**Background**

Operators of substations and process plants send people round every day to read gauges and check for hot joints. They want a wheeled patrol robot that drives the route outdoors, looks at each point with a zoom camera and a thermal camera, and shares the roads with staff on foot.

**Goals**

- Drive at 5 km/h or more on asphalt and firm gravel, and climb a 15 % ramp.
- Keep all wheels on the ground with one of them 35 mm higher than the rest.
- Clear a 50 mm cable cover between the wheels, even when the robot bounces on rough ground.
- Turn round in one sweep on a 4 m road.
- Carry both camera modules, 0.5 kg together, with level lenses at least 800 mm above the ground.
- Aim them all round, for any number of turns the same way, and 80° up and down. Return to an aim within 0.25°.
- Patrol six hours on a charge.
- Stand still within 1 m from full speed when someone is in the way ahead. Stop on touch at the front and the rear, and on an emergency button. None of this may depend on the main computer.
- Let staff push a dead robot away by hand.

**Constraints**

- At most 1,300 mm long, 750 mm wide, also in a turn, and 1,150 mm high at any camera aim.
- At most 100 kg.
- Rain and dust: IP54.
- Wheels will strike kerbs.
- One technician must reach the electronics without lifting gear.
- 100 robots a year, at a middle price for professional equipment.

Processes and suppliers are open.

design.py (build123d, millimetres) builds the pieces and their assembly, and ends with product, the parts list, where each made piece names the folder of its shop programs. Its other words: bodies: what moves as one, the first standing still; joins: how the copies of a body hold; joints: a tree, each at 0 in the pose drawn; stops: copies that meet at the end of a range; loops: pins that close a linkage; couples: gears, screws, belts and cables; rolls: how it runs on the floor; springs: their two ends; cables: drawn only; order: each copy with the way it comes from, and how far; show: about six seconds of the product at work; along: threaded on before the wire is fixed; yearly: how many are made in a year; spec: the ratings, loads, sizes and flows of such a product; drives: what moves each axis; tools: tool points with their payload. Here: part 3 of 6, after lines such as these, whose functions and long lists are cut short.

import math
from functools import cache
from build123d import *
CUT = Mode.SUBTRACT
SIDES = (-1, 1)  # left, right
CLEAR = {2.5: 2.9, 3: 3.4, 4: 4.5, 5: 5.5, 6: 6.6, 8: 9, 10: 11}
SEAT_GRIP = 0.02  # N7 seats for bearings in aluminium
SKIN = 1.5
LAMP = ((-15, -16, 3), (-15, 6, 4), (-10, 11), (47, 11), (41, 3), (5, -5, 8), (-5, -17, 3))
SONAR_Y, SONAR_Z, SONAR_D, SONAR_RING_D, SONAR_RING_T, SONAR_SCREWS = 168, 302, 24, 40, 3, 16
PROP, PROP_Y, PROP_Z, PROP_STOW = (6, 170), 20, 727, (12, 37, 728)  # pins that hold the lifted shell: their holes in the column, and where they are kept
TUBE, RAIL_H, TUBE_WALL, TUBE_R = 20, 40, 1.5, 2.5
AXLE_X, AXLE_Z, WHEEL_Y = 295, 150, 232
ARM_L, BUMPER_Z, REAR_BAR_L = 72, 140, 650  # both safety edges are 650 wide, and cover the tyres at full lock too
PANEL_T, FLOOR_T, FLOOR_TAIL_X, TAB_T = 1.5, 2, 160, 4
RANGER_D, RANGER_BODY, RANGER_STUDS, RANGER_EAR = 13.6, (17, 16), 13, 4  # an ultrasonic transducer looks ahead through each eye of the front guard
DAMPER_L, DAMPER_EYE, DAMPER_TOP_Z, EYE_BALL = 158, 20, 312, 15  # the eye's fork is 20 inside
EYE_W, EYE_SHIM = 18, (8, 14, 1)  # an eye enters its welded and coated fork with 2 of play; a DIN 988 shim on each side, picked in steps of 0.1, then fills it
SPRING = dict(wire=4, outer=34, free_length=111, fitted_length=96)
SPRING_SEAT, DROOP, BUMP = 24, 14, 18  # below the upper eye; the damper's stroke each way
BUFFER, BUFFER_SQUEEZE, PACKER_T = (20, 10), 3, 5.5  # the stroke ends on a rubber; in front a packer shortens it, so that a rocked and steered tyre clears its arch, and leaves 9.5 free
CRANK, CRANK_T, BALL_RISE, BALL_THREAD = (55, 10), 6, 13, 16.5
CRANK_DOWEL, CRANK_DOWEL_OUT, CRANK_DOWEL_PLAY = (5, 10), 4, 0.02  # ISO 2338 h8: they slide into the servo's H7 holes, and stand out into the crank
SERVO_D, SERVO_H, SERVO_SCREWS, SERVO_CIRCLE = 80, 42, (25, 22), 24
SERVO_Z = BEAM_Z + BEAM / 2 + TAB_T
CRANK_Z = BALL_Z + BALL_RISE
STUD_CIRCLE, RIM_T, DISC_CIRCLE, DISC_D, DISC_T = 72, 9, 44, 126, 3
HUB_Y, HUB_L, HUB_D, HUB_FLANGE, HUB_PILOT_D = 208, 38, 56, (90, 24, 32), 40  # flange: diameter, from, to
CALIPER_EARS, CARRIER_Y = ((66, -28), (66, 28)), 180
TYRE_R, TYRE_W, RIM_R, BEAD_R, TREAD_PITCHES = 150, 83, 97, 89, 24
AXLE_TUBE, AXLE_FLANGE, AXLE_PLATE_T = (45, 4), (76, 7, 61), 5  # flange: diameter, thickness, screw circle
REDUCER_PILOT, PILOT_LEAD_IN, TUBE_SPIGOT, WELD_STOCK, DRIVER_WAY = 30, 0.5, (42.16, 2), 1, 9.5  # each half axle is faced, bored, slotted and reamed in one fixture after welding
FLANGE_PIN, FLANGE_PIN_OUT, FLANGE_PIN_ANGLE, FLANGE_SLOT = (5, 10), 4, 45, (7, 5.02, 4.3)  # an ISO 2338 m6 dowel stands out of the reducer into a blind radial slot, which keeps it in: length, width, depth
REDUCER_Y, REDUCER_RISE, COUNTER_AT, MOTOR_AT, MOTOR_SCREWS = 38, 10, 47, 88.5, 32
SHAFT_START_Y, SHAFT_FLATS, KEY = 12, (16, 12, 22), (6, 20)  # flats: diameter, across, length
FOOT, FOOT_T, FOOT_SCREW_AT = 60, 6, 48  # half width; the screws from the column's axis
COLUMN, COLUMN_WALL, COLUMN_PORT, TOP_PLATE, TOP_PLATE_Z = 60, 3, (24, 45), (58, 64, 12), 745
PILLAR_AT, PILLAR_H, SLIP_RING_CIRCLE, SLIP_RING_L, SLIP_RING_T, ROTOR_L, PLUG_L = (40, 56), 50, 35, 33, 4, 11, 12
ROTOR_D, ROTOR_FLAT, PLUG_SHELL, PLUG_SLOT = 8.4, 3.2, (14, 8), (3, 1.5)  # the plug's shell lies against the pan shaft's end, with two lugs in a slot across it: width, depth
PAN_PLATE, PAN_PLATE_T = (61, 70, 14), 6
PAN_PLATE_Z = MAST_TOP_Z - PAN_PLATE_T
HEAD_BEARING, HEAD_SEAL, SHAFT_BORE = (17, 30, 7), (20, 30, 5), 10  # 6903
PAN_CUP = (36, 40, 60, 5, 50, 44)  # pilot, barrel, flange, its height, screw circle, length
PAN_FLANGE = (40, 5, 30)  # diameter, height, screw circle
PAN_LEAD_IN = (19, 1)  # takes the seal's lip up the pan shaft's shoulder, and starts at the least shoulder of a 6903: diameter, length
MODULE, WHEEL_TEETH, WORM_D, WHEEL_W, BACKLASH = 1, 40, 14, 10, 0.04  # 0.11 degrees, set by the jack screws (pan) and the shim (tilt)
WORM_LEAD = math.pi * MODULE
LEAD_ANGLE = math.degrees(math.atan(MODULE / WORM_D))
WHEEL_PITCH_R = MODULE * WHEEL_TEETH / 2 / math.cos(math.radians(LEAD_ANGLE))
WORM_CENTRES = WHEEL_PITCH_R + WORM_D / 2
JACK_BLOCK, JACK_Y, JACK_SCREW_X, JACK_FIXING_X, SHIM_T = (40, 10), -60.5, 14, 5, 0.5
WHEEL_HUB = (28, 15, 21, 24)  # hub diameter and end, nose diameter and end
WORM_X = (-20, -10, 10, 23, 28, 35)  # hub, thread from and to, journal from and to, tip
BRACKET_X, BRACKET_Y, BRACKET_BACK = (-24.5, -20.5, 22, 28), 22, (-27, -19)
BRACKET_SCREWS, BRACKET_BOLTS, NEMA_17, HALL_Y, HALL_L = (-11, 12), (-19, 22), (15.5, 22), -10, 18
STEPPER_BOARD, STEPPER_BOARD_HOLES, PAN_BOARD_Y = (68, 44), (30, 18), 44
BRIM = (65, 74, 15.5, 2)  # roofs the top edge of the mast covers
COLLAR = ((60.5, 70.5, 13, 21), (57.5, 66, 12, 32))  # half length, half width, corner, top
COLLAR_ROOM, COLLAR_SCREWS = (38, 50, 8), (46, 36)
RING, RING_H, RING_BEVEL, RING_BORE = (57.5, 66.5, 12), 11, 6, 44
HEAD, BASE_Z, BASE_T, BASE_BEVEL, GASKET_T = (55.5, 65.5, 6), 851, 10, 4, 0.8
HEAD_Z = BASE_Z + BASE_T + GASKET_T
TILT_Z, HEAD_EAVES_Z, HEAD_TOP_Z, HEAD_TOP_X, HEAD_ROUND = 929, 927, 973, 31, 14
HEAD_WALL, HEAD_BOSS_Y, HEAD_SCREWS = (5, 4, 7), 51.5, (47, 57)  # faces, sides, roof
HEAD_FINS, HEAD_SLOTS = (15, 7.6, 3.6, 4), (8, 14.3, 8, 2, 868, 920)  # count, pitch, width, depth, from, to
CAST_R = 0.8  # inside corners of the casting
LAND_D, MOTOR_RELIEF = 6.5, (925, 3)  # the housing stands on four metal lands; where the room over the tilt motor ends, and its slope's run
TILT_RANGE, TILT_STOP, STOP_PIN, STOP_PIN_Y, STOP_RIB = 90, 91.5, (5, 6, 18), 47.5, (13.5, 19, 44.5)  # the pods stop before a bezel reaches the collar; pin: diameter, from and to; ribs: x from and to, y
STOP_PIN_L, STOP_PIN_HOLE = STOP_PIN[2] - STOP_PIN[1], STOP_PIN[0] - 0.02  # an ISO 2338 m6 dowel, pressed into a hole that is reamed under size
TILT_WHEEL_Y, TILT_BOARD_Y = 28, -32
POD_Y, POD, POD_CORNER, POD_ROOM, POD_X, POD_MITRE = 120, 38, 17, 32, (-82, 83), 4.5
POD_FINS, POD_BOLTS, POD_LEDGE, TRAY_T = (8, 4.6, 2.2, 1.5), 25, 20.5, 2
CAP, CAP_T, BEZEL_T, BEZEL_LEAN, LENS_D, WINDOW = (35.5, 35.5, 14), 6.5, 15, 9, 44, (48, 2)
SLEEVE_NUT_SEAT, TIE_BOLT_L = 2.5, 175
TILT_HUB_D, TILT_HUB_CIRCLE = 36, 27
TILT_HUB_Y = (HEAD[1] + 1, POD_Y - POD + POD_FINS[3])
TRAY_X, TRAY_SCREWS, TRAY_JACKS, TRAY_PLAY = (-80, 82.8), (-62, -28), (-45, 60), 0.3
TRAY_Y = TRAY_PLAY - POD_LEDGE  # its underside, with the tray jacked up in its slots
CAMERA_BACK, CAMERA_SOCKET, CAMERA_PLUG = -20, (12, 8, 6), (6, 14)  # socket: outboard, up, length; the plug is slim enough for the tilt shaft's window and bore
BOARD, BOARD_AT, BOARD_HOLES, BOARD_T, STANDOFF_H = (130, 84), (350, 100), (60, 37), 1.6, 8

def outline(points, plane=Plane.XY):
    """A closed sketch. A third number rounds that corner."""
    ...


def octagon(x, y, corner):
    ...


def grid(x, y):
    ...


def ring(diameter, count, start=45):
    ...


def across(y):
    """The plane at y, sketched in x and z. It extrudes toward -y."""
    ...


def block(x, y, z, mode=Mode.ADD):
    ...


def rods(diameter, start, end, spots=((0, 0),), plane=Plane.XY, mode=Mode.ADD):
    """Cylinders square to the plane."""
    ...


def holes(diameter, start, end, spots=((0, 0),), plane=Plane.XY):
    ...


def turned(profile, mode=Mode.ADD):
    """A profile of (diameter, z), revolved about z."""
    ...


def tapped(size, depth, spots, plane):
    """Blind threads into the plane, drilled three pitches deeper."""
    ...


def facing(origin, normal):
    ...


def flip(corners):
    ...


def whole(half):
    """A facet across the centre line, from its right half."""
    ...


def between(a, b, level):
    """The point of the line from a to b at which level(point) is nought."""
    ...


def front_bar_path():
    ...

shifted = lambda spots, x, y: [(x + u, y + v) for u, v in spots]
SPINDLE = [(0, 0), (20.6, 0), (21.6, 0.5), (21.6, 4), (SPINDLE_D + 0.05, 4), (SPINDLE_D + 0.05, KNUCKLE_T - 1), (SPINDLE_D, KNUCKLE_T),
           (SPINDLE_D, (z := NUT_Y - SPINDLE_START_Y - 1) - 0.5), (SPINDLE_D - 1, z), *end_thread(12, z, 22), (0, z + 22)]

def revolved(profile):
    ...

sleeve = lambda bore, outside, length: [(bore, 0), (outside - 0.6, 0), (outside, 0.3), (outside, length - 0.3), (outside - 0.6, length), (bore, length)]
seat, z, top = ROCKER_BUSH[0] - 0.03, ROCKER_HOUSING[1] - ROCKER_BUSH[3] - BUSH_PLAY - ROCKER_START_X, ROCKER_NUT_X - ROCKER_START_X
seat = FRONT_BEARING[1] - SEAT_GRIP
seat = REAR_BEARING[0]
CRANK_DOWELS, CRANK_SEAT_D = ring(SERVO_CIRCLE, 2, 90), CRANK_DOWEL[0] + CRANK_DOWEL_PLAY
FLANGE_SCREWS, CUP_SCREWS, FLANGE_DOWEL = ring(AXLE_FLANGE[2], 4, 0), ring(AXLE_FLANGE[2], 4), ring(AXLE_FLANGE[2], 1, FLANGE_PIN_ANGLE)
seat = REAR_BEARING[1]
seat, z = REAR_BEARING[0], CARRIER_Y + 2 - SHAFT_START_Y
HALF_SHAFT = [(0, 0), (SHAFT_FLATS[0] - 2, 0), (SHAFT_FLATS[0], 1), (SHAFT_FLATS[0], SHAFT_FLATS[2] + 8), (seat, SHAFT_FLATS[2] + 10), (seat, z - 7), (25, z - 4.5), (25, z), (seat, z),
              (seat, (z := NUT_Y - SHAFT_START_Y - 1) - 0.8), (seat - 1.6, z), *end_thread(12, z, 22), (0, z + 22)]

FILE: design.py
PAN_BRACKET_SPOTS = [(x, sum(BRACKET_BACK) / 2 - WORM_CENTRES) for x in BRACKET_BOLTS]
JACK_SPOTS = [(s * JACK_FIXING_X, JACK_Y) for s in SIDES]
PAN_BOARD_SPOTS = shifted(grid(*STEPPER_BOARD_HOLES), 0, PAN_BOARD_Y)


def make_pan_plate():
    with BuildPart() as piece:
        extrude(outline(octagon(*PAN_PLATE)), PAN_PLATE_T)
        holes(PAN_CUP[0] + 0.2, 0, PAN_PLATE_T)
        holes(4, 0, PAN_PLATE_T, [*ring(PAN_CUP[4], 4, 0), *grid(*PILLAR_AT), *grid(*COLLAR_SCREWS), *PAN_BRACKET_SPOTS, *JACK_SPOTS])
        holes(3, 0, PAN_PLATE_T, PAN_BOARD_SPOTS)
    return piece.part


def make_jack_block():
    """Its two set screws push the pan worm's bracket into mesh before that is clamped. z lies along the worm, y points to the wheel."""
    length, side = JACK_BLOCK
    with BuildPart() as piece:
        Box(side, side, length)
        holes(4, -side, side, [(0, s * JACK_SCREW_X) for s in SIDES], Plane.XZ)
        holes(CLEAR[4], -side, side, [(0, s * JACK_FIXING_X) for s in SIDES], Plane.YZ)
    return piece.part


HEAD_SEAT = HEAD_BEARING[1] - SEAT_GRIP
(pilot, barrel, rim, rim_h, _, length), seat, width = PAN_CUP, HEAD_SEAT, HEAD_BEARING[2]
PAN_BEARING_Z = (2, length - HEAD_SEAL[2] - width)
PAN_HOUSING = [(pilot - 1, 0), (pilot, 0.5), (pilot, PAN_PLATE_T), (rim, PAN_PLATE_T), (rim, PAN_PLATE_T + rim_h), (barrel, PAN_PLATE_T + rim_h), (barrel, length - 0.5), (barrel - 1, length),
               (seat + 1, length), (seat, length - 0.5), (seat, PAN_BEARING_Z[1]), (seat - 4, PAN_BEARING_Z[1]), (seat - 4, PAN_BEARING_Z[0] + width), (seat, PAN_BEARING_Z[0] + width), (seat, 0.5), (seat + 1, 0)]


def make_pan_housing():
    with BuildPart() as piece:
        turned(PAN_HOUSING)
        holes(CLEAR[4], PAN_PLATE_T, PAN_PLATE_T + PAN_CUP[3], ring(PAN_CUP[4], 4, 0))
    return piece.part


PAN_SPACER = sleeve(HEAD_BEARING[0] + 0.2, 21, PAN_BEARING_Z[1] - PAN_BEARING_Z[0] - HEAD_BEARING[2])


def make_pan_spacer():
    """Between the inner rings, so that the nut clamps them and the wheel without loading the balls."""
    return revolved(PAN_SPACER)


PAN_WHEEL_Z = PAN_PLATE_Z - BRACKET_Y
PAN_SHAFT_Z = PAN_WHEEL_Z - WHEEL_W / 2 - 10
FLAT, SET_SCREW_Z = HEAD_BEARING[0] / 2 - 1, 10  # flats for the set screws
seat, z, top = HEAD_BEARING[0], PAN_PLATE_Z + PAN_BEARING_Z[1] + HEAD_BEARING[2] - PAN_SHAFT_Z, BASE_Z - PAN_SHAFT_Z
PAN_SHAFT = [(14.6, 0), (16, 0.7), (16, 8.3), (14.6, 9), (14.6, 11), (seat - 1, 11), (seat, 11.5), (seat, z), (PAN_LEAD_IN[0], z), (HEAD_SEAL[0], z + PAN_LEAD_IN[1]), (HEAD_SEAL[0], top - PAN_FLANGE[1]), (PAN_FLANGE[0], top - PAN_FLANGE[1]),
             (PAN_FLANGE[0], top), (HEAD_SEAL[0] - 0.05, top), (HEAD_SEAL[0] - 0.05, top + 3.5), (HEAD_SEAL[0] - 1.05, top + 4), (SHAFT_BORE, top + 4), (SHAFT_BORE, 0)]
PAN_FLAT_Z = PAN_WHEEL_Z + SET_SCREW_Z - PAN_SHAFT_Z


def make_pan_shaft():
    with BuildPart() as piece:
        turned(PAN_SHAFT)
        block((-9, 9), (-FLAT, -10), (PAN_FLAT_Z - 4, PAN_FLAT_Z + 4), CUT)
        block((-9, 9), (-PLUG_SLOT[0] / 2, PLUG_SLOT[0] / 2), (0, PLUG_SLOT[1]), CUT)
        holes(4, BASE_Z - PAN_SHAFT_Z - PAN_FLANGE[1], BASE_Z - PAN_SHAFT_Z, ring(PAN_FLANGE[2], 4))
    return piece.part


# ---------------------------------------------------------------- Worm drive, one for pan and one for tilt, run in and greased

WORM_TIP, WORM_ROOT = WORM_D + 2 * MODULE, WORM_D - 2.5 * MODULE
WORM_HUB_D = 11
WORM_CHAMFER = (WORM_TIP - WORM_HUB_D) / 2  # 45 degrees to below the root, so that the thread runs out without a feather edge
WORM_BLANK = [(5, WORM_X[0]), (WORM_HUB_D - 1, WORM_X[0]), (WORM_HUB_D, WORM_X[0] + 0.5), (WORM_HUB_D, WORM_X[1]), (WORM_TIP, WORM_X[1] + WORM_CHAMFER), (WORM_TIP, WORM_X[2] - WORM_CHAMFER), (WORM_HUB_D, WORM_X[2]),
              (8, WORM_X[2]), (8, WORM_X[3]), (5, WORM_X[3]), (5, WORM_X[5] - 0.6), (3.8, WORM_X[5]), (0, WORM_X[5]), (0, WORM_X[0] + 17), (5, WORM_X[0] + 17)]
WORM_GAP = WORM_LEAD / 2 - 2.5 * MODULE * math.tan(math.radians(20))  # width of the groove's floor
WORM_SCREW_X = WORM_X[0] + 4.5


@cache
def make_worm():
    """Single start, right hand, 20 degree flanks. Its bore takes the motor's shaft."""
    flank, start = (WORM_TIP - WORM_ROOT + 1) / 2 * math.tan(math.radians(20)), -4 * WORM_LEAD
    groove = outline([(WORM_ROOT / 2, start - WORM_GAP / 2), (WORM_TIP / 2 + 0.5, start - WORM_GAP / 2 - flank), (WORM_TIP / 2 + 0.5, start + WORM_GAP / 2 + flank), (WORM_ROOT / 2, start + WORM_GAP / 2)], Plane.XZ)
    turn = Solid.sweep(groove.face(), Edge.make_helix(WORM_LEAD, WORM_LEAD, WORM_D / 2, (0, 0, start)), is_frenet=True)
    with BuildPart() as piece:
        turned(WORM_BLANK)
        for k in range(8):
            add(Pos(0, 0, k * WORM_LEAD) * turn, mode=CUT)
        holes(3, 0, 6, [(0, WORM_SCREW_X)], Plane.YZ)
    return piece.part


seat = HEAD_BEARING[0] + 0.02
WHEEL_BLANK = [((tip := 2 * (WHEEL_PITCH_R + MODULE)), -WHEEL_W / 2), (tip, WHEEL_W / 2), (WHEEL_HUB[0], WHEEL_W / 2), (WHEEL_HUB[0], WHEEL_HUB[1]), (WHEEL_HUB[2], WHEEL_HUB[1]), (WHEEL_HUB[2], WHEEL_HUB[3]),
               (seat + 0.8, WHEEL_HUB[3]), (seat, WHEEL_HUB[3] - 0.4), (seat, 0.4 - WHEEL_W / 2), (seat + 0.8, -WHEEL_W / 2)]


@cache
def make_worm_wheel():
    """Involute teeth at the worm's lead angle; a set screw in the hub, and a seat for the home magnet."""
    pressure, twist = math.radians(20), math.degrees(WHEEL_W * math.tan(math.radians(LEAD_ANGLE)) / WHEEL_PITCH_R)
    base, root, tip = WHEEL_PITCH_R * math.cos(pressure), WHEEL_PITCH_R - 1.25 * MODULE, WHEEL_PITCH_R + MODULE
    involute = lambda a: math.tan(a) - a
    half = lambda r: (math.pi * MODULE / 2 - BACKLASH) / 2 / WHEEL_PITCH_R + involute(pressure) - involute(math.acos(min(base / r, 1)))
    polar = lambda r, a: (r * math.cos(a), r * math.sin(a), -WHEEL_W / 2)
    edges, step = [], 2 * math.pi / WHEEL_TEETH
    for k in range(WHEEL_TEETH):
        a = k * step - math.radians(twist / 2)
        rise, fall = ([polar(r, a + s * half(r)) for r in (root, WHEEL_PITCH_R, tip)] for s in SIDES)
        edges += [Edge.make_three_point_arc(*rise), Edge.make_line(rise[2], fall[2]), Edge.make_three_point_arc(*fall[::-1]), Edge.make_line(fall[0], polar(root, a + step - half(root)))]
    with BuildPart() as piece:
        add(Solid.extrude_linear_with_rotation(Face(Wire(edges)), (0, 0, -WHEEL_W / 2), (0, 0, WHEEL_W), twist))
        turned([(0, WHEEL_W / 2), *WHEEL_BLANK[2:6], (0, WHEEL_HUB[3])])
        turned([(0, WHEEL_HUB[3]), *WHEEL_BLANK[6:], (0, -WHEEL_W / 2)], CUT)
        holes(5, 0, WHEEL_HUB[0], [(0, SET_SCREW_Z)], Plane.XZ)
        holes(4.1, WHEEL_HUB[0] / 2 - 2.2, WHEEL_HUB[0], [(0, SET_SCREW_Z)], Plane.YZ)
    return piece.part


WORM_KEEPERS, KEEPER_T = ((-13, 0), (13, 0)), 2


def make_bearing_keeper():
    """Holds the outer ring of the worm's bearing against the thrust."""
    with BuildPart() as piece:
        with BuildSketch():
            RectangleRounded(36, 20, 6)
        extrude(amount=KEEPER_T)
        holes(13, 0, KEEPER_T)
        holes(CLEAR[3], 0, KEEPER_T, WORM_KEEPERS)
    return piece.part


def make_worm_bracket():
    """x lies along the worm, z points to the wheel. One wall takes a NEMA 17 motor, the other a 625 bearing and the home sensor."""
    (x0, x1, x2, x3), (z0, z1) = BRACKET_X, BRACKET_BACK
    with BuildPart() as piece:
        extrude(outline([(x0, z0), (x3, z0), (x3, WORM_CENTRES + 6), (x2, WORM_CENTRES + 6), (x2, z1, 5.5), (x1, z1, 5.5), (x1, 18.5), (x1 - 1, 21), (x0, 21)], Plane.XZ), BRACKET_Y, both=True)
        holes(NEMA_17[1] + 0.1, x0, x1, plane=Plane.YZ)
        holes(CLEAR[3], x0, x1, grid(NEMA_17[0], NEMA_17[0]), Plane.YZ)
        holes(6, x1, x3, grid(NEMA_17[0], NEMA_17[0]), Plane.YZ)  # for the driver and the heads
        holes(13, x2, x3, plane=Plane.YZ)
        holes(16, WORM_X[3], x3, plane=Plane.YZ)
        holes(3, x2, x3, WORM_KEEPERS, Plane.YZ)
        holes(5, x2, x3, [(HALL_Y, WORM_CENTRES)], Plane.YZ)
        holes(CLEAR[4], z0, z1, [(x, 4) for x in BRACKET_SCREWS])
        holes(CLEAR[4], -BRACKET_Y, BRACKET_Y, [(x, (z0 + z1) / 2) for x in BRACKET_BOLTS], Plane.XZ)
    return piece.part


def board(size, screws):
    with BuildPart() as piece:
        with BuildSketch():
            RectangleRounded(*size, 2)
        extrude(amount=BOARD_T)
        holes(3.2, 0, BOARD_T, grid(*screws))
    return piece.part


def make_stepper_board():
    return board(STEPPER_BOARD, STEPPER_BOARD_HOLES)


def make_vehicle_board():
    return board(BOARD, BOARD_HOLES)


# ---------------------------------------------------------------- Collar and head

def half_octagon(x, y, corner):
    return whole([(0.3, y), (x - corner, y), (x, y - corner)])


def make_collar_half():
    x, y, radius = COLLAR_ROOM
    with BuildPart() as piece:
        for *size, top in (BRIM, *COLLAR):
            extrude(outline(half_octagon(*size)), top)
        extrude(outline(whole([(0, y), (x, y, radius)])), COLLAR[1][3], mode=CUT)
        holes(CLEAR[4], 0, COLLAR[1][3], grid(*COLLAR_SCREWS)[1:3])
    return piece.part


def make_blue_ring():
    with BuildPart() as piece:
        extrude(outline(octagon(*RING)), RING_H)
        chamfer(piece.edges().group_by(Axis.Z)[-1], RING_BEVEL)
        holes(RING_BORE, 0, RING_H)
        with Locations(*[(*spot, RING_H) for spot in grid(*COLLAR_SCREWS)]):
            CounterBoreHole(CLEAR[4] / 2, 4, 4.2)
    return piece.part


PAD = ((BRACKET_X[0] + 4, BRACKET_X[3] - 4), (TILT_WHEEL_Y - 10, TILT_WHEEL_Y + 18), TILT_Z - WORM_CENTRES + BRACKET_BACK[0] - SHIM_T - BASE_Z)  # carries the tilt drive
PAD_SCREWS = [(x, TILT_WHEEL_Y + 4) for x in BRACKET_SCREWS]
TILT_BOARD_SPOTS = shifted(grid(*STEPPER_BOARD_HOLES), 0, TILT_BOARD_Y)

def make_head_base():
    with BuildPart() as piece:
        extrude(outline(octagon(*HEAD)), BASE_T)
        chamfer(piece.edges().group_by(Axis.Z)[0], BASE_BEVEL)
        block(PAD[0], PAD[1], (BASE_T, PAD[2]))
        rods(LAND_D, BASE_T, BASE_T + GASKET_T, grid(*HEAD_SCREWS))
        holes(HEAD_SEAL[0], 0, BASE_T)
        holes(CLEAR[4], 0, BASE_T, ring(PAN_FLANGE[2], 4))
        holes(8, BASE_T - 3, BASE_T, ring(PAN_FLANGE[2], 4))
        holes(CLEAR[3], 0, BASE_T + GASKET_T, grid(*HEAD_SCREWS))
        holes(6, 0, 4, grid(*HEAD_SCREWS))
        tapped(4, 9, PAD_SCREWS, Plane.XY.offset(PAD[2]))
        tapped(3, 6, TILT_BOARD_SPOTS, Plane.XY.offset(BASE_T))
    return piece.part


def make_worm_shim():
    """Under the tilt worm's bracket; picked in steps of 0.05 until the pods have their play"""
    with BuildPart() as piece:
        block(PAD[0], PAD[1], (0, SHIM_T))
        holes(CLEAR[4], 0, SHIM_T, PAD_SCREWS)
    return piece.part


def head_room():
    """The opening of the head housing, with a screw boss in each corner."""
    x, y, (u, v) = HEAD[0] - HEAD_WALL[0], HEAD[1] - HEAD_WALL[1], (HEAD_SCREWS[0] - 5, HEAD_SCREWS[1] - 5)
    quarter = [(x, v, 2), (u, v, 4), (u, y, 2)]
    return whole([*quarter, *[(-p[0], *p[1:]) for p in quarter[::-1]]])


def make_head_gasket():
    with BuildPart() as piece:
        extrude(outline(octagon(*HEAD)), 1)
        extrude(outline(head_room()), 1, mode=CUT)
        holes(LAND_D + 0.7, 0, 1, grid(*HEAD_SCREWS))
    return piece.part


def head_profile(inset, roof, foot=0):
    """The housing seen from the side, drawn in by inset at its faces and by roof at its shoulders and top."""
    slope = math.atan2(HEAD_TOP_Z - HEAD_EAVES_Z, HEAD[0] - HEAD_TOP_X)
    eaves = HEAD_EAVES_Z - HEAD_Z + (inset * math.sin(slope) - roof) / math.cos(slope)
    right = [(HEAD[0] - inset, foot), (HEAD[0] - inset, eaves, 6), (HEAD_TOP_X - roof * math.tan(slope / 2), HEAD_TOP_Z - HEAD_Z - roof, HEAD_ROUND - roof)]
    return [*right, *[(-p[0], *p[1:]) for p in right[::-1]]]


def head_outside():
    """The casting's outside, without the slots in its two faces."""
    count, pitch, width, depth = HEAD_FINS
    high, fin_foot = HEAD_TOP_Z - HEAD_Z, HEAD_EAVES_Z - HEAD_Z + 4
    with BuildPart() as solid:
        extrude(outline(head_profile(0, 0), Plane.XZ), HEAD[1] - HEAD[2], both=True)
        for s in SIDES:
            loft([outline(head_profile(k, k), across(s * (HEAD[1] - HEAD[2] + k))) for k in (0, HEAD[2])], ruled=True)
        with BuildSketch(Plane.XZ) as groove:
            with Locations((0, (fin_foot + high + 2) / 2)):
                Rectangle(2 * HEAD[0] + 2, high + 2 - fin_foot)
            add(outline(head_profile(depth, depth)), mode=CUT)
        gap = Solid.extrude(groove.sketch.face(), (0, width, 0))
        gap = gap.fillet(CAST_R, gap.edges())
        add([gap.moved(Pos(0, pitch * (k - (count - 1) / 2) - width / 2, 0)) for k in range(count)], mode=CUT)
    return solid.part


def head_slots(s):
    count, pitch, width, depth, low, high = HEAD_SLOTS
    with BuildPart() as solid:
        with BuildSketch(Plane.YZ.offset(s * HEAD[0])):
            with Locations((0, (low + high) / 2 - HEAD_Z)), GridLocations(pitch, 0, count, 1):
                RectangleRounded(width, high - low, 2)
        extrude(amount=-s * depth)
        fillet(solid.edges().group_by(Axis.X)[0 if s > 0 else -1], CAST_R)
    return solid.part


def head_inside():
    """The room in the casting. The bearing bosses and the two ribs that stop the tilt run up to the roof, so that the core draws."""
    axis, high, (rib_from, rib_to, rib_y) = TILT_Z - HEAD_Z, HEAD_TOP_Z - HEAD_Z, STOP_RIB
    over, (knee, run), wall_x = math.radians(TILT_STOP - 90), MOTOR_RELIEF, HEAD[0] - HEAD_WALL[0] + 0.5
    rib_foot = axis + STOP_PIN[2] * math.sin(over) + STOP_PIN[0] / 2 * math.cos(over)
    _, (eaves_x, eaves_z, _), crown = head_profile(HEAD_WALL[0] - 0.5, HEAD_WALL[2])[:3]
    step = between((eaves_x, eaves_z), crown[:2], lambda p: p[1] - (knee + run - HEAD_Z))
    right = [(wall_x + 1, -1), (wall_x + 1, knee - 1 - HEAD_Z), step, crown]
    with BuildPart() as solid:
        extrude(outline(head_room()), high)
        extrude(outline([*right, *[(-p[0], *p[1:]) for p in right[::-1]]], Plane.XZ), HEAD[1], both=True, mode=Mode.INTERSECT)
        for s in SIDES:
            extrude(outline([(-rib_to, high), (-rib_to, axis - rib_to, 18), (rib_to, axis - rib_to, 18), (rib_to, high)], across(s * HEAD_BOSS_Y)), -s * 20, mode=CUT)
            block((s * rib_from, s * rib_to), (rib_y, HEAD_BOSS_Y + 1), (rib_foot, high), CUT)
        fillet([edge for edge in solid.edges() if edge.bounding_box().min.Z > 1], CAST_R)
    return solid.part


TILT_BEARING_Y = HEAD[1] - HEAD_SEAL[2] - HEAD_BEARING[2]


def make_head_housing():
    axis = [(0, TILT_Z - HEAD_Z)]
    with BuildPart() as piece:
        add(head_outside())
        add([head_inside(), head_slots(-1), head_slots(1)], mode=CUT)
        holes(HEAD_BEARING[1] - 5, -HEAD[1], HEAD[1], axis, Plane.XZ)
        for s in SIDES:
            holes(HEAD_SEAT, s * TILT_BEARING_Y, s * HEAD[1], axis, Plane.XZ)
            with Locations(facing((0, s * HEAD[1], axis[0][1]), (0, -s, 0))):  # lead-in for bearing and seal
                Cone(HEAD_SEAT / 2 + 0.5, HEAD_SEAT / 2 - 1, 1.5, align=(Align.CENTER, Align.CENTER, Align.MIN), mode=CUT)
        tapped(3, 8, grid(*HEAD_SCREWS), Plane.XY.rotated((180, 0, 0)))
    return piece.part


TILT_SHAFT_Y, HUB_SCREW_Y, TILT_WINDOW = POD_Y - POD_ROOM + 2, 76, (-36, 0, 8)
TILT_END_D, TILT_COLLAR_D = 16, 21  # the bearings pass over the ends; wheel and right bearing stop on the collar
O_RING, O_RING_GROOVE, O_RING_Y = (13, 2), (13, 2.7), (-69, 69)  # between shaft and hubs, short of the set screws' holes
FACE_RING, FACE_RING_SEAT = (17, 2), (21.2, 1.5)  # between hubs and pods
seat, z, top = HEAD_BEARING[0], TILT_WHEEL_Y + WHEEL_W / 2, TILT_BEARING_Y + HEAD_BEARING[2]
SHAFT_END = [(seat, top - 0.5), (TILT_END_D, top), (TILT_END_D, TILT_SHAFT_Y - 1), (TILT_END_D - 1, TILT_SHAFT_Y), (SHAFT_BORE, TILT_SHAFT_Y)]
TILT_SHAFT = [*flip(SHAFT_END)[::-1], (seat, z), (TILT_COLLAR_D, z), (TILT_COLLAR_D, TILT_BEARING_Y), (seat, TILT_BEARING_Y), *SHAFT_END]
HUB_FLAT = TILT_END_D / 2 - 1
TILT_FLATS = ((-HUB_SCREW_Y, HUB_FLAT), (TILT_WHEEL_Y - SET_SCREW_Z, FLAT), (HUB_SCREW_Y, HUB_FLAT))


def make_tilt_shaft():
    """Hollow, with a window that lets the camera leads in. z lies across the head, y points down."""
    with BuildPart() as piece:
        turned(TILT_SHAFT)
        floor, width = O_RING_GROOVE
        for z in O_RING_Y:
            turned([(floor, z - width / 2), (20, z - width / 2), (20, z + width / 2), (floor, z + width / 2)], CUT)
        for z, flat in TILT_FLATS:
            block((-9, 9), (flat, 10), (z - 4, z + 4), CUT)
        holes(STOP_PIN_HOLE, 0, -TILT_COLLAR_D, [(0, STOP_PIN_Y)], Plane.XZ)
        with BuildSketch(Plane.XZ):
            with Locations((0, sum(TILT_WINDOW[:2]) / 2)):
                SlotOverall(TILT_WINDOW[1] - TILT_WINDOW[0], TILT_WINDOW[2], rotation=90)
        extrude(amount=-10, mode=CUT)
    return piece.part


seat, (z, top) = TILT_END_D + 0.02, (y - HEAD[1] + HEAD_SEAL[2] for y in TILT_HUB_Y)
TILT_HUB = [(HEAD_SEAL[0] - 0.8, 0), (HEAD_SEAL[0], 0.8), (HEAD_SEAL[0], z), (TILT_HUB_D - 1, z), (TILT_HUB_D, z + 0.5), (TILT_HUB_D, top),
            (FACE_RING_SEAT[0], top), (FACE_RING_SEAT[0], top - FACE_RING_SEAT[1]), (seat, top - FACE_RING_SEAT[1]), (seat, 2.5), (seat + 1.6, 0)]  # an 18 degree lead-in for the O-ring
TILT_HUB_SEAT = HUB_SCREW_Y - HEAD[1] + HEAD_SEAL[2]


def make_tilt_hub():
    with BuildPart() as piece:
        turned(TILT_HUB)
        holes(CLEAR[3], 0, 30, ring(TILT_HUB_CIRCLE, 4))
        holes(6, TILT_HUB[2][1], TILT_HUB_SEAT, ring(TILT_HUB_CIRCLE, 4))
        holes(5, 0, -TILT_HUB_D, [(0, TILT_HUB_SEAT)], Plane.XZ)
    return piece.part


# ---------------------------------------------------------------- Pods: z points to the rear, y up, from the tilt axis

def quartered(points):
    return [(x * math.cos(a) - y * math.sin(a), x * math.sin(a) + y * math.cos(a)) for a in (0, math.pi / 2, math.pi, 1.5 * math.pi) for x, y in points]


def pod_section():
    """The extrusion: finned outside, and inside with four open bolt ports and two slots for the camera tray."""
    count, pitch, width, depth = POD_FINS
    fins = [(POD - d, pitch * (k - (count - 1) / 2) + s * width / 2) for k in range(count) for s, d in ((-1, 0), (-1, depth), (1, depth), (1, 0))]
    port = [(POD_BOLTS + u, POD_BOLTS + v) for u, v in ring(3.8, 12, 255)[:11]]
    corner = [(POD_ROOM, POD_LEDGE), (POD_LEDGE + 1.4, POD_LEDGE), *port, (POD_LEDGE, POD_LEDGE + 1.4), (POD_LEDGE, POD_ROOM)]
    room, n = quartered(corner), len(corner)
    slot = [(POD_ROOM + 2, -POD_LEDGE), (POD_ROOM + 2, TRAY_Y + TRAY_T), (POD_ROOM, TRAY_Y + TRAY_T)]
    return quartered([(POD, POD_CORNER - POD), *fins, (POD, POD - POD_CORNER)]), [*room[:2 * n], *[(-x, y) for x, y in slot[::-1]], *room[2 * n + 1:-1], *slot]


MITRE = Plane((0, 0, POD_X[0]), x_dir=(1, 0, 0), z_dir=(0, math.sin(math.radians(POD_MITRE)), math.cos(math.radians(POD_MITRE))))


def pod_body(inboard):
    outside, room = pod_section()
    wall, start = Plane.YZ.offset(inboard * POD), Plane.XY.offset(POD_X[1])
    with BuildPart() as piece:
        extrude(outline(outside, start), POD_X[0] - POD_X[1] - 10)
        extrude(outline(room, start), POD_X[0] - POD_X[1] - 10, mode=CUT)
        split(bisect_by=MITRE)
        holes(TILT_HUB_D + 1, 0, -inboard * POD_FINS[3], plane=wall)
        holes(TILT_END_D + 0.1, 0, -inboard * 8, plane=wall)
        holes(3, 0, -inboard * 8, ring(TILT_HUB_CIRCLE, 4), wall)
        holes(6, POD - POD_FINS[3], POD, [(0, z) for z in TRAY_JACKS], Plane.XZ)
        holes(4, POD_ROOM, POD, [(0, z) for z in TRAY_JACKS], Plane.XZ)
    return piece.part


def make_pod_left():
    return pod_body(1)


def make_pod_right():
    return pod_body(-1)


def make_pod_cap():
    with BuildPart() as piece:
        extrude(outline(octagon(*CAP)), CAP_T)
        chamfer(piece.edges().group_by(Axis.Z)[-1], 1.5)
        with Locations(*[(*spot, CAP_T) for spot in grid(POD_BOLTS, POD_BOLTS)]):
            CounterBoreHole(2.1, 3, SLEEVE_NUT_SEAT)
    return piece.part


def make_pod_gasket():
    with BuildPart() as piece:
        extrude(outline(octagon(*CAP)), 1)
        extrude(outline(octagon(POD_ROOM, POD_ROOM, 21)), 1, mode=CUT)
        holes(CLEAR[3] + 0.4, 0, 1, grid(POD_BOLTS, POD_BOLTS))
    return piece.part


BEZEL_BACK = MITRE.offset(-GASKET_T)
BEZEL_FACE = Plane((0, 0, POD_X[0] - GASKET_T - BEZEL_T), x_dir=(1, 0, 0), z_dir=(0, math.sin(math.radians(BEZEL_LEAN)), math.cos(math.radians(BEZEL_LEAN))))
WINDOW_Z, BEZEL_THREAD_Z, BEZEL_CONE = POD_X[0] - 6, POD_X[0] - 7.6, 6


def make_bezel():
    """Its face leans forward as a sunshade. The window is sealed into its back."""
    with BuildPart() as piece:
        extrude(outline(octagon(*CAP), Plane.XY.offset(POD_X[0] + 10)), -40)
        split(bisect_by=BEZEL_BACK, keep=Keep.BOTTOM)
        split(bisect_by=BEZEL_FACE)
        holes(LENS_D, POD_X[0] - 40, POD_X[0] + 10)
        holes(WINDOW[0] + 0.2, WINDOW_Z, POD_X[0] + 10)
        with Locations(BEZEL_FACE):
            Cone(LENS_D / 2 + BEZEL_CONE, LENS_D / 2 - 2, BEZEL_CONE + 2, align=(Align.CENTER, Align.CENTER, Align.MIN), mode=CUT)
        tapped(3, 12, grid(POD_BOLTS, POD_BOLTS), Plane.XY.offset(BEZEL_THREAD_Z + 12))
    return piece.part


def make_camera_tray():
    """Slides into the pod's slots; two set screws from below jack it tight"""
    with BuildPart() as piece:
        block((-POD_ROOM - 1.8, POD_ROOM + 1.8), TRAY_X, (0, TRAY_T))
        holes(CLEAR[3], 0, TRAY_T, [(0, x) for x in TRAY_SCREWS])
        holes(40, 0, TRAY_T, [(0, 15)])
    return piece.part


# ---------------------------------------------------------------- Standard parts, to their standards' sizes

def hexagon(across_flats, start, end, mode=Mode.ADD):
    with BuildSketch(Plane.XY.offset(start)) as sketch:
        RegularPolygon(across_flats / 2, 6, major_radius=False)
    extrude(sketch.sketch, end - start, mode=mode)


shank = lambda d, length: [(0, -length), (0.78 * d, -length), (d, 0.12 * d - length), (d, 0)]


@cache
def cap_screw(d, length):
    head, key = {2.5: (4.5, 2), 3: (5.5, 2.5), 4: (7, 3), 5: (8.5, 4), 6: (10, 5), 8: (13, 6)}[d]
    with BuildPart() as piece:
        turned([*shank(d, length), (head, 0), (head, 0.9 * d), (head - 0.17 * d, d), (0, d)])
        hexagon(key, 0.45 * d, d, CUT)
    return piece.part


@cache
def button_screw(d, length):
    head, high, key = 1.9 * d, 0.55 * d, {2.5: 1.5, 3: 2, 4: 2.5, 5: 3}[d]
    with BuildPart() as piece:
        turned([*shank(d, length), (head, 0), (head, 0.15 * high), (0.75 * head, high, 0.4 * d), (0, high)])
        hexagon(key, 0.4 * high, high, CUT)
    return piece.part


def hex_screw(d, length, head):
    with BuildPart() as piece:
        turned([*shank(d, length), (0, 0)])
        hexagon(1.6 * d, 0, head)
    return piece.part


def set_screw(d, length):
    with BuildPart() as piece:
        turned([*shank(d, length), (0, 0)])
        hexagon(d / 2, -0.4 * length, 0, CUT)
    return piece.part


def shoulder_screw(shoulder):
    """ISO 7379, 10 shoulder with M8 thread; the shoulder is 0.2 over its name."""
    with BuildPart() as piece:
        turned([*shank(8, shoulder + 13.2)[:3], (8, -shoulder - 0.2), (9.97, -shoulder - 0.2), (9.97, 0), (16, 0), (16, 6.5), (15, 7), (0, 7)])
        hexagon(5, 3, 7, CUT)
    return piece.part


def nut(d, across_flats, high, collar=0, dome=False):
    with BuildPart() as piece:
        hexagon(across_flats, 0, high)
        if collar:
            turned([(0, high), (0.94 * across_flats, high), (0.94 * across_flats, high + collar, 0.46 * across_flats) if dome else (0.8 * across_flats, high + collar), (0, high + collar)])
        holes(d, 0, 1.2 * d if dome else high + collar)
    return piece.part


def bush(bore, *steps):
    """A stepped sleeve; each step is (diameter, from, to)."""
    with BuildPart() as piece:
        for step in steps:
            rods(*step)
        if bore:
            holes(bore, min(s[1] for s in steps), max(s[2] for s in steps))
    return piece.part


def flanged_bush(bore, outside, flange, high, length):
    """Drawn free; pressing it in closes its bore to H7."""
    bore, outside = bore + 0.04, outside + 0.04
    return revolved([(bore, high - length), (outside - 0.6, high - length), (outside, high - length + 0.6), (outside, 0), (flange, 0), (flange, high), (bore + 1.4, high), (bore, high - 0.7)])


def grommet_for(hole, wall):
    return bush(hole - 4, (hole, 0, wall), (round(1.17 * hole), -1.5, 0), (hole + 5, wall, wall + 2))


def bearing_rings(bore, outside, width):
    track = bore + 0.32 * (outside - bore)
    return bush(bore, (track, 0, width)), bush(track + 0.3, (outside, 0, width))


def pillar(thread, across_flats, length, stud):
    with BuildPart() as piece:
        hexagon(across_flats, 0, length)
        rods(thread, -stud, 0)
        holes(thread, length - min(length - 1, 10), length)
    return piece.part


def make_sleeve_nut():
    with BuildPart() as piece:
        turned([(3, -4), (4, -4), (4, 0), (5.7, 0), (5.7, 2.2, 0.5), (0, 2.2), (0, 0), (3, 0)])
        hexagon(2, 0.6, 2.2, CUT)
    return piece.part


def o_ring_of(bore, cord):
    with BuildPart() as piece:
        Torus((bore + cord) / 2, cord / 2)
    return piece.part


def dowel_pin(d, length):
    return revolved([(0, 0), (0.8 * d, 0), (d, 0.1 * d), (d, length - 0.1 * d), (0.8 * d, length), (0, length)])


def seal_strip(size, width, high):
    """A self-adhesive strip, laid round an octagon."""
    x, y, corner = size
    with BuildPart() as piece:
        extrude(outline(octagon(x + width, y + width, corner + 0.6 * width)), high)
        extrude(outline(octagon(*size)), high, mode=CUT)
    return piece.part


def make_tube_plug():
    with BuildPart() as piece:
        with BuildSketch():
            RectangleRounded(TUBE, TUBE, TUBE_R)
        extrude(amount=-1.5)
        with BuildSketch():
            RectangleRounded(TUBE - 2 * TUBE_WALL, TUBE - 2 * TUBE_WALL, TUBE_R - TUBE_WALL)
            Rectangle(TUBE - 7, TUBE - 7, mode=CUT)
        extrude(amount=10)
    return piece.part


def make_pin_clip():
    """The pin lies along z; the clip's foot is toward +y."""
    with BuildPart() as piece:
        block((-8, 8), (PROP_STOW[1] - COLUMN / 2 - 2, PROP_STOW[1] - COLUMN / 2), (-16, 0))
        block((-4.5, 4.5), (-3, 6), (-16, 0))
        holes(PROP[0] - 0.1, -16, 0)
        block((-2.4, 2.4), (-4, 0), (-16, 0), CUT)
    return piece.part


def make_shaft_grommet():
    """Slit, so that it goes round a lead that has its plugs."""
    with BuildPart() as piece:
        add(bush(3.2, (SHAFT_BORE + 0.2, -6, 0), (14, 0, 1)))
        block((0, 8), (-0.1, 0.1), (-6, 1), CUT)
    return piece.part


def make_key():
    with BuildPart() as piece:
        with BuildSketch(Plane.YZ):
            SlotOverall(KEY[1], KEY[0], rotation=90)
        extrude(amount=KEY[0])
    return piece.part


# ---------------------------------------------------------------- Bought units, to catalogue sizes

def make_tyre():
    """A road tread: one groove round the crown, slanted grooves and short sipes on both shoulders."""
    half, shoulder = TYRE_W / 2, 34
    centre = (TYRE_R - 1.5 - shoulder, half - shoulder)
    def tread(lean, turn, side, depth=0):
        r, a = centre[0] + (shoulder - depth) * math.cos(math.radians(lean)), math.radians(turn)
        return Vector(r * math.cos(a), r * math.sin(a), side * (centre[1] + (shoulder - depth) * math.sin(math.radians(lean))))
    grooves = []
    for side in SIDES:
        for path, width in ((((9, 0), (28, 2), (48, 5), (68, 10)), 1.7), (((20, 7), (20, 12)), 1.3), (((47, 11), (47, 16)), 1.2)):
            way, sections = tread(*path[-1], side) - tread(*path[0], side), []
            for lean, turn in path:
                deep, high = (tread(lean, turn + 3.75 * side, side, depth) for depth in (2.2, -2))
                aside = way.cross(high - deep).normalized() * width
                sections.append(Wire.make_polygon([deep - aside, deep + aside, high + aside, high - aside]))
            groove = Solid.make_loft(sections, ruled=True)
            grooves += [groove.rotate(Axis.Z, k * 360 / TREAD_PITCHES) for k in range(TREAD_PITCHES)]
    with BuildPart() as piece:
        with BuildSketch(Plane.XZ):
            with BuildLine():
                Polyline((TYRE_R - 2.5, 0), (TYRE_R - 2.5, 1.3), (TYRE_R, 1.8), crown := (centre[0] + shoulder, centre[1]))
                RadiusArc(crown, (centre[0], half), -shoulder)
                Polyline((centre[0], half), (centre[0] - 1, half - 1), (RIM_R + 6, half - 3), (RIM_R + 0.2, 32), (RIM_R + 0.2, 28), (BEAD_R, 28), (BEAD_R, 20), (RIM_R + 4, 22), (centre[0], half - 7))
                RadiusArc((centre[0], half - 7), (TYRE_R - 9, centre[1]), shoulder - 7)
                Line((TYRE_R - 9, centre[1]), (TYRE_R - 9, 0))
                mirror(about=Plane.XZ)
            make_face()
        revolve(axis=Axis.Z)
        add(grooves, mode=CUT, clean=False)
    return piece.part


def make_rim():
    """Four forked spokes, each with a bridge; it takes four M8 studs."""
    face, mount = 31, HUB_Y + HUB_FLANGE[2] - WHEEL_Y
    prong = [(22, 0), (22, 6), (47, 10.5), (62, 17.5), (81, 32.5), (85, 21), (64, 9.5), (48, 4), (38, 3.6), (38, 0)]
    with BuildPart() as piece:
        with BuildSketch(Plane.XY.offset(mount + 6)):
            with PolarLocations(0, 4):
                add(outline(prong) + outline(flip(prong)) + outline(shifted(grid(2.5, 8), 53, 0)))
        extrude(amount=face - mount - 6)
        turned([(0, face + 1), (0, face - 5), (52, face - 5), (130, face), (190, face), (190, face + 1)], CUT)
        lip = [(2 * BEAD_R - 8, 26), (2 * BEAD_R - 4, 32), (2 * RIM_R - 9, 32), (2 * RIM_R - 8, 30.5), (2 * RIM_R - 6, 30.5), (2 * RIM_R - 5, 32), (2 * RIM_R, 32, 1), (2 * RIM_R, 28), (2 * BEAD_R, 28)]
        turned([*lip, *flip(lip)[::-1]])
        turned([(0, mount), (96, mount), (96, mount + RIM_T, 2), (52, mount + RIM_T), (50, face - 5), (0, face - 5)])
        holes(HUB_PILOT_D + 0.1, 0, face)
        holes(8.6, 0, face, ring(STUD_CIRCLE, 4))
    return piece.part


def make_hub_cap():
    return revolved([(HUB_PILOT_D + 0.1, -7), (HUB_PILOT_D + 0.1, 0), (49, 0), (49, 1.5), (47, 1.5), (46, 14.5, 11), (0, 14.5), (0, 12.5), (37, 12.5, 8), (37, -7)])


def make_caliper():
    """z is outboard from its mounting face, the origin on the wheel's axis."""
    disc = HUB_Y - CARRIER_Y
    with BuildPart() as piece:
        extrude(outline(whole([(58, 20), (58, 36, 7), (74, 36, 7), (80, 14, 10)])), 8)
        extrude(outline(whole([(47, 14, 6), (76, 20, 5), (82, 6, 10)])), disc + 11)
        rods(26, disc + 11, disc + 14, [(63, 0)])
        holes(DISC_D + 3, disc - DISC_T - 0.4, disc + 0.4)
        holes(CLEAR[5], 0, 8, CALIPER_EARS)
    return piece.part


def damper_eye():
    """A spherical eye, so that the damper can lean."""
    rods(21, -4, 4, plane=Plane.XZ)
    Sphere(EYE_BALL / 2 + 0.03, mode=CUT)


def make_eye_ball():
    with BuildPart() as piece:
        Sphere(EYE_BALL / 2)
        turned([(0, -EYE_W / 2), (11, -EYE_W / 2), (12, 0.5 - EYE_W / 2), (12, EYE_W / 2 - 0.5), (11, EYE_W / 2), (0, EYE_W / 2)])
        holes(8.1, -EYE_W, EYE_W)
    return piece.part


BUFFER_Z = SPRING_SEAT + 3


def make_damper_rod():
    """z runs from the upper eye toward the lower."""
    with BuildPart() as piece:
        turned([(0, 9), (12, 9), (12, SPRING_SEAT - 6), (34, SPRING_SEAT - 2), (34, SPRING_SEAT), (25, SPRING_SEAT), (25, BUFFER_Z), (8, BUFFER_Z), (8, 98), (15.9, 98), (15.9, 104), (0, 104)])
        damper_eye()
    return piece.part


def make_damper_body():
    """z runs from the lower eye toward the upper. Its nose meets the bump rubber while the piston is still clear of the floor."""
    seat, top, floor = DAMPER_L - SPRING_SEAT - SPRING["fitted_length"], DAMPER_L - 98 + DROOP, DAMPER_L - 104 - BUMP - 3
    nose = DAMPER_L - BUFFER_Z - BUFFER[1] + BUFFER_SQUEEZE - BUMP
    with BuildPart() as piece:
        turned([(0, 9), (13, 9), (13, seat - 11), (34, seat - 6), (34, seat), (24, seat), (24, seat + 3), (21, seat + 3), (21, nose), (8.1, nose), (8.1, top), (16, top), (16, floor), (0, floor)])
        damper_eye()
    return piece.part


def coil_spring(coils):
    """Ground at both ends; it comes on its damper."""
    wire, length, radius = SPRING["wire"], SPRING["fitted_length"], (SPRING["outer"] - SPRING["wire"]) / 2
    coil = Edge.make_helix(length / coils, length, radius)
    with BuildPart() as piece:
        with BuildSketch(Plane(coil @ 0, z_dir=coil % 0)):
            Circle(wire / 2)
        sweep(path=coil, is_frenet=True)
        for z in (-wire, length):
            holes(2 * SPRING["outer"], z, z + wire)
    return piece.part


def make_ball_socket():
    """Angle joint, DIN 71802 M8. The ball's centre is the origin; the stud leaves toward -z."""
    with BuildPart() as piece:
        turned([(0, 9.5), (19, 9.5, 3), (19, -6.5), (0, -6.5)])
        rods(13, 0, 30, plane=Plane.YZ)
        holes(8, 12, 30, plane=Plane.YZ)
        Sphere(6.55, mode=CUT)
        holes(10, -7, 0)
    return piece.part


def make_ball_stud():
    with BuildPart() as piece:
        Sphere(6.5)
        rods(7, -BALL_RISE, 0)
        hexagon(11, -BALL_RISE, 4 - BALL_RISE)
        rods(8, -BALL_RISE - BALL_THREAD, -BALL_RISE)
    return piece.part


def make_servo_case():
    with BuildPart() as piece:
        turned([(0, 0), (SERVO_D, 0), (SERVO_D, SERVO_H - 14), (SERVO_D - 16, SERVO_H - 12), (SERVO_D - 16, SERVO_H), (38.2, SERVO_H), (38.2, SERVO_H - 10), (0, SERVO_H - 10)])
        block((SERVO_D / 2 - 4, SERVO_D / 2 + 6), (-10, 10), (10, 22))  # socket
        holes(5, 0, 10, grid(*SERVO_SCREWS))
    return piece.part


def make_servo_output():
    top = CRANK_Z - SERVO_Z
    with BuildPart() as piece:
        rods(38, SERVO_H - 9.9, top)
        rods(10, top, top + 3)
        holes(4, top - 9, top, ring(SERVO_CIRCLE, 4))
        holes(CRANK_SEAT_D, top + CRANK_DOWEL_OUT - CRANK_DOWEL[1], top, CRANK_DOWELS)
    return piece.part


along_reducer = lambda distance: (distance * math.cos(math.radians(REDUCER_RISE)), distance * math.sin(math.radians(REDUCER_RISE)))
COUNTER, MOTOR = along_reducer(COUNTER_AT), along_reducer(MOTOR_AT)
MOTOR_FACE = REDUCER_Y - 4


def make_reducer_case():
    """x to the rear, y up, z to the left, from the middle of the axle."""
    with BuildPart() as piece:
        with BuildSketch():
            SlotCenterPoint(along_reducer(MOTOR_AT / 2), MOTOR, 86)
        extrude(amount=30, both=True)
        rods(AXLE_FLANGE[0], -REDUCER_Y, REDUCER_Y)
        rods(REDUCER_PILOT, -REDUCER_Y - 3, REDUCER_Y + 3)
        extrude(outline([(*p, 8) for p in shifted(grid(40, 40), *MOTOR)], Plane.XY.offset(24)), MOTOR_FACE - 24)
        with BuildSketch():
            SlotCenterPoint(along_reducer(MOTOR_AT / 2), MOTOR, 81)
        extrude(amount=24, both=True, mode=CUT)
        holes(22.1, -50, 50)
        holes(12.1, -28, 28, [COUNTER])
        holes(14.1, -28, MOTOR_FACE, [MOTOR])
        holes(50, MOTOR_FACE - 3, MOTOR_FACE, [MOTOR])
        for s in SIDES:
            holes(5, s * REDUCER_Y, s * (REDUCER_Y - 12), FLANGE_SCREWS)
            holes(FLANGE_PIN[0], s * REDUCER_Y, s * (REDUCER_Y + FLANGE_PIN_OUT - FLANGE_PIN[1]), [(x, s * y) for x, y in FLANGE_DOWEL])
        holes(5, 24, MOTOR_FACE, shifted(grid(MOTOR_SCREWS, MOTOR_SCREWS), *MOTOR))
    return piece.part


def make_reducer_pinion():
    with BuildPart() as piece:
        rods(14, -27.9, 30)
        holes(10, 12, 30)
        block((0, 6.2), (-1.5, 1.5), (12, 30), CUT)  # keyway
    return piece.part


def make_countershaft():
    return bush(0, (12, -27.9, 27.9), (13.4, -23.9, -8), (68.4, 14, 23.9))


def make_differential():
    with BuildPart() as piece:
        turned([(22.1, -23.9), (80, -23.9), (80, -10), (52, -10), (52, 8), (24, 13), (24, 23.9), (22.1, 23.9)])
    return piece.part


def make_side_gear():
    with BuildPart() as piece:
        with BuildSketch(Plane.XY.offset(SHAFT_START_Y)) as socket:
            Circle(SHAFT_FLATS[0] / 2 + 0.03)
            Rectangle(SHAFT_FLATS[1] + 0.06, 20, mode=Mode.INTERSECT)
        rods(22, 0.2, SHAFT_START_Y + SHAFT_FLATS[2] - 1)
        extrude(socket.sketch, SHAFT_FLATS[2], mode=CUT)
    return piece.part


def make_motor_stator():
    with BuildPart() as piece:
        extrude(outline([(*p, 8) for p in grid(40, 40)]), 6)
        turned([(0, -3), (49.9, -3), (49.9, 0), (80, 0), (80, 74), (0, 74)])
        block((-12, 12), (38, 48), (20, 60))  # sockets for power and feedback
        holes(44, 8, 66)
        holes(10.1, -3, 74)
        holes(CLEAR[5], 0, 6, grid(MOTOR_SCREWS, MOTOR_SCREWS))
    return piece.part


def make_motor_rotor():
    with BuildPart() as piece:
        add(bush(0, (10, -20, 92), (43, 8.2, 65.8), (56, 78, 82)))
        block((0, 6.1), (-1.5, 1.5), (-19, -5))  # key 3 x 3
    return piece.part


def make_motor_brake():
    """Its lever, reached behind the left rear wheel, frees the brake so that a dead robot can be pushed or towed by its bumper bars."""
    with BuildPart() as piece:
        turned([(62, 74), (76, 74), (76, 96, 5), (0, 96), (0, 93), (10.4, 93), (10.4, 82.2), (62, 82.2)])
        extrude(outline([(36, 85), (58, 85, 5), (58, 104), (54, 104), (54, 89, 1), (36, 89)], Plane.XZ), 6, both=True)
    return piece.part


def make_stepper():
    """NEMA 17, 24 long; its face is z = 0."""
    with BuildPart() as piece:
        extrude(outline(octagon(21, 21, 4)), -24)
        rods(NEMA_17[1], 0, 2)
        block((21, 25), (-7, 7), (-22, -14))  # socket
        holes(26.4, -21, -4)
        holes(5.1, -23, 2)
        holes(3, -4.5, 0, grid(NEMA_17[0], NEMA_17[0]))
    return piece.part


def make_stepper_rotor():
    with BuildPart() as piece:
        rods(26, -20.8, -4.2)
        rods(5, -22.8, 20)
        block((2, 3), (-3, 3), (5, 20), CUT)
    return piece.part


def make_slip_ring():
    """A 22 capsule with a keyed socket at its fixed end; its flange lies on z = 0."""
    with BuildPart() as piece:
        turned([(0, -SLIP_RING_L - PLUG_L), (18, -SLIP_RING_L - PLUG_L), (18, -SLIP_RING_L), (22, -SLIP_RING_L), (22, 0), (44, 0), (44, SLIP_RING_T), (10.1, SLIP_RING_T), (10.1, -20), (0, -20)])
        holes(3, 0, SLIP_RING_T, ring(SLIP_RING_CIRCLE, 3, 90))
    return piece.part


def rotor_tip(start, end, mode=Mode.ADD):
    """A round with one flat, which keys rotor and plug."""
    with BuildSketch(Plane.XY.offset(start)) as tip:
        Circle(ROTOR_D / 2)
        with Locations((ROTOR_FLAT + ROTOR_D / 2, 0)):
            Rectangle(ROTOR_D, ROTOR_D, mode=CUT)
    extrude(tip.sketch, end - start, mode=mode)


def make_slip_ring_rotor():
    shoulder = PAN_SHAFT_Z - PLUG_SHELL[1] - TOP_PLATE_Z - FOOT_T
    with BuildPart() as piece:
        rods(SHAFT_BORE, -19.9, shoulder)
        rotor_tip(shoulder, ROTOR_L)
    return piece.part


def make_rotor_plug():
    """z = 0 is the shoulder that takes the push of mating. The shell hangs below the pan shaft, in sight and in reach of two fingers."""
    (shell, length), (width, depth) = PLUG_SHELL, PLUG_SLOT
    with BuildPart() as piece:
        turned([(0, -length), (shell - 1, -length), (shell, 0.5 - length), (shell, 0), (ROTOR_D, 0), (ROTOR_D, PLUG_L - 1), (ROTOR_D - 1, PLUG_L), (0, PLUG_L)])
        for s in SIDES:
            block((s * (SHAFT_BORE / 2 + 0.3), s * (shell / 2 - 0.2)), (0.15 - width / 2, width / 2 - 0.15), (0, depth - 0.2))
        rotor_tip(-length, TOP_PLATE_Z + FOOT_T + ROTOR_L - PAN_SHAFT_Z, CUT)
    return piece.part

def camera(lens, side):
    """A camera module on its tray, in the pod's frame."""
    foot, (out, rise, length) = TRAY_Y + TRAY_T, CAMERA_SOCKET
    with BuildPart() as piece:
        block((-20, 20), (foot, -foot), (-72, CAMERA_BACK))
        rods(CAMERA_PLUG[0] + 3, CAMERA_BACK, CAMERA_BACK + length, [(side * out, rise)])  # keyed socket
        holes(CAMERA_PLUG[0], CAMERA_BACK, CAMERA_BACK + length, [(side * out, rise)])
        turned([(0, -72), (36, -72), (36, WINDOW_Z + 4.5), (45, WINDOW_Z + 4.5), (45, WINDOW_Z + 2.5), (lens + 8, WINDOW_Z + 2.5), (lens, WINDOW_Z + 7), (lens - 10, WINDOW_Z + 4.5), (0, WINDOW_Z + 4)])
        holes(3, -foot - 6, -foot, [(0, x) for x in TRAY_SCREWS], Plane.XZ)
    return piece.part


def make_safety_edge(bent=False):
    """A hollow rubber nose on its rail, round the outside of a bumper bar."""
    path, start = front_bar_path() if bent else (Edge.make_line((0, 0, 0), (0, 0, REAR_BAR_L)), Plane.XY)
    x = TUBE / 2
    with BuildPart() as piece:
        section = outline(whole([(x, 8), (x + 7, 8), (x + 7, 10), (x + 32, 10, 9.9)]), start)
        sweep(section, path)
    return piece.part


@cache
def make_lamp_left():
    with BuildPart() as piece:
        extrude(outline(LAMP), 12)
        extrude(outline([(-20, 7), (-4, 12), (12, 12), (50, 2), (50, 13), (-20, 13)], Plane.XZ), 30, both=True, mode=CUT)
        fillet([edge for edge in piece.edges() if edge.bounding_box().min.Z > 1], 1.5)
        rods(10, -10, 0)
    return piece.part


def make_lamp_right():
    with BuildPart() as piece:
        add(mirror(make_lamp_left(), Plane.YZ, mode=Mode.PRIVATE))
    return piece.part


def make_sonar():
    with BuildPart() as piece:
        rods(SONAR_D, -16, SKIN + SONAR_RING_T - 0.5)
        with BuildSketch():
            SlotOverall(2 * SONAR_SCREWS + 7, 12)
        extrude(amount=-6)
        holes(2.5, -6, 0, ring(2 * SONAR_SCREWS, 2, 0))
    return piece.part


def make_ranger():
    """Its nose lies flush in the guard's eye; z points to the rear."""
    with BuildPart() as piece:
        rods(RANGER_D, -FLOOR_T, 0)
        rods(RANGER_BODY[0], 0, RANGER_BODY[1])
        with BuildSketch():
            SlotOverall(2 * RANGER_STUDS + 8, 9)
        extrude(amount=RANGER_EAR)
        holes(CLEAR[3], 0, RANGER_EAR, ring(2 * RANGER_STUDS, 2, 0))
    return piece.part
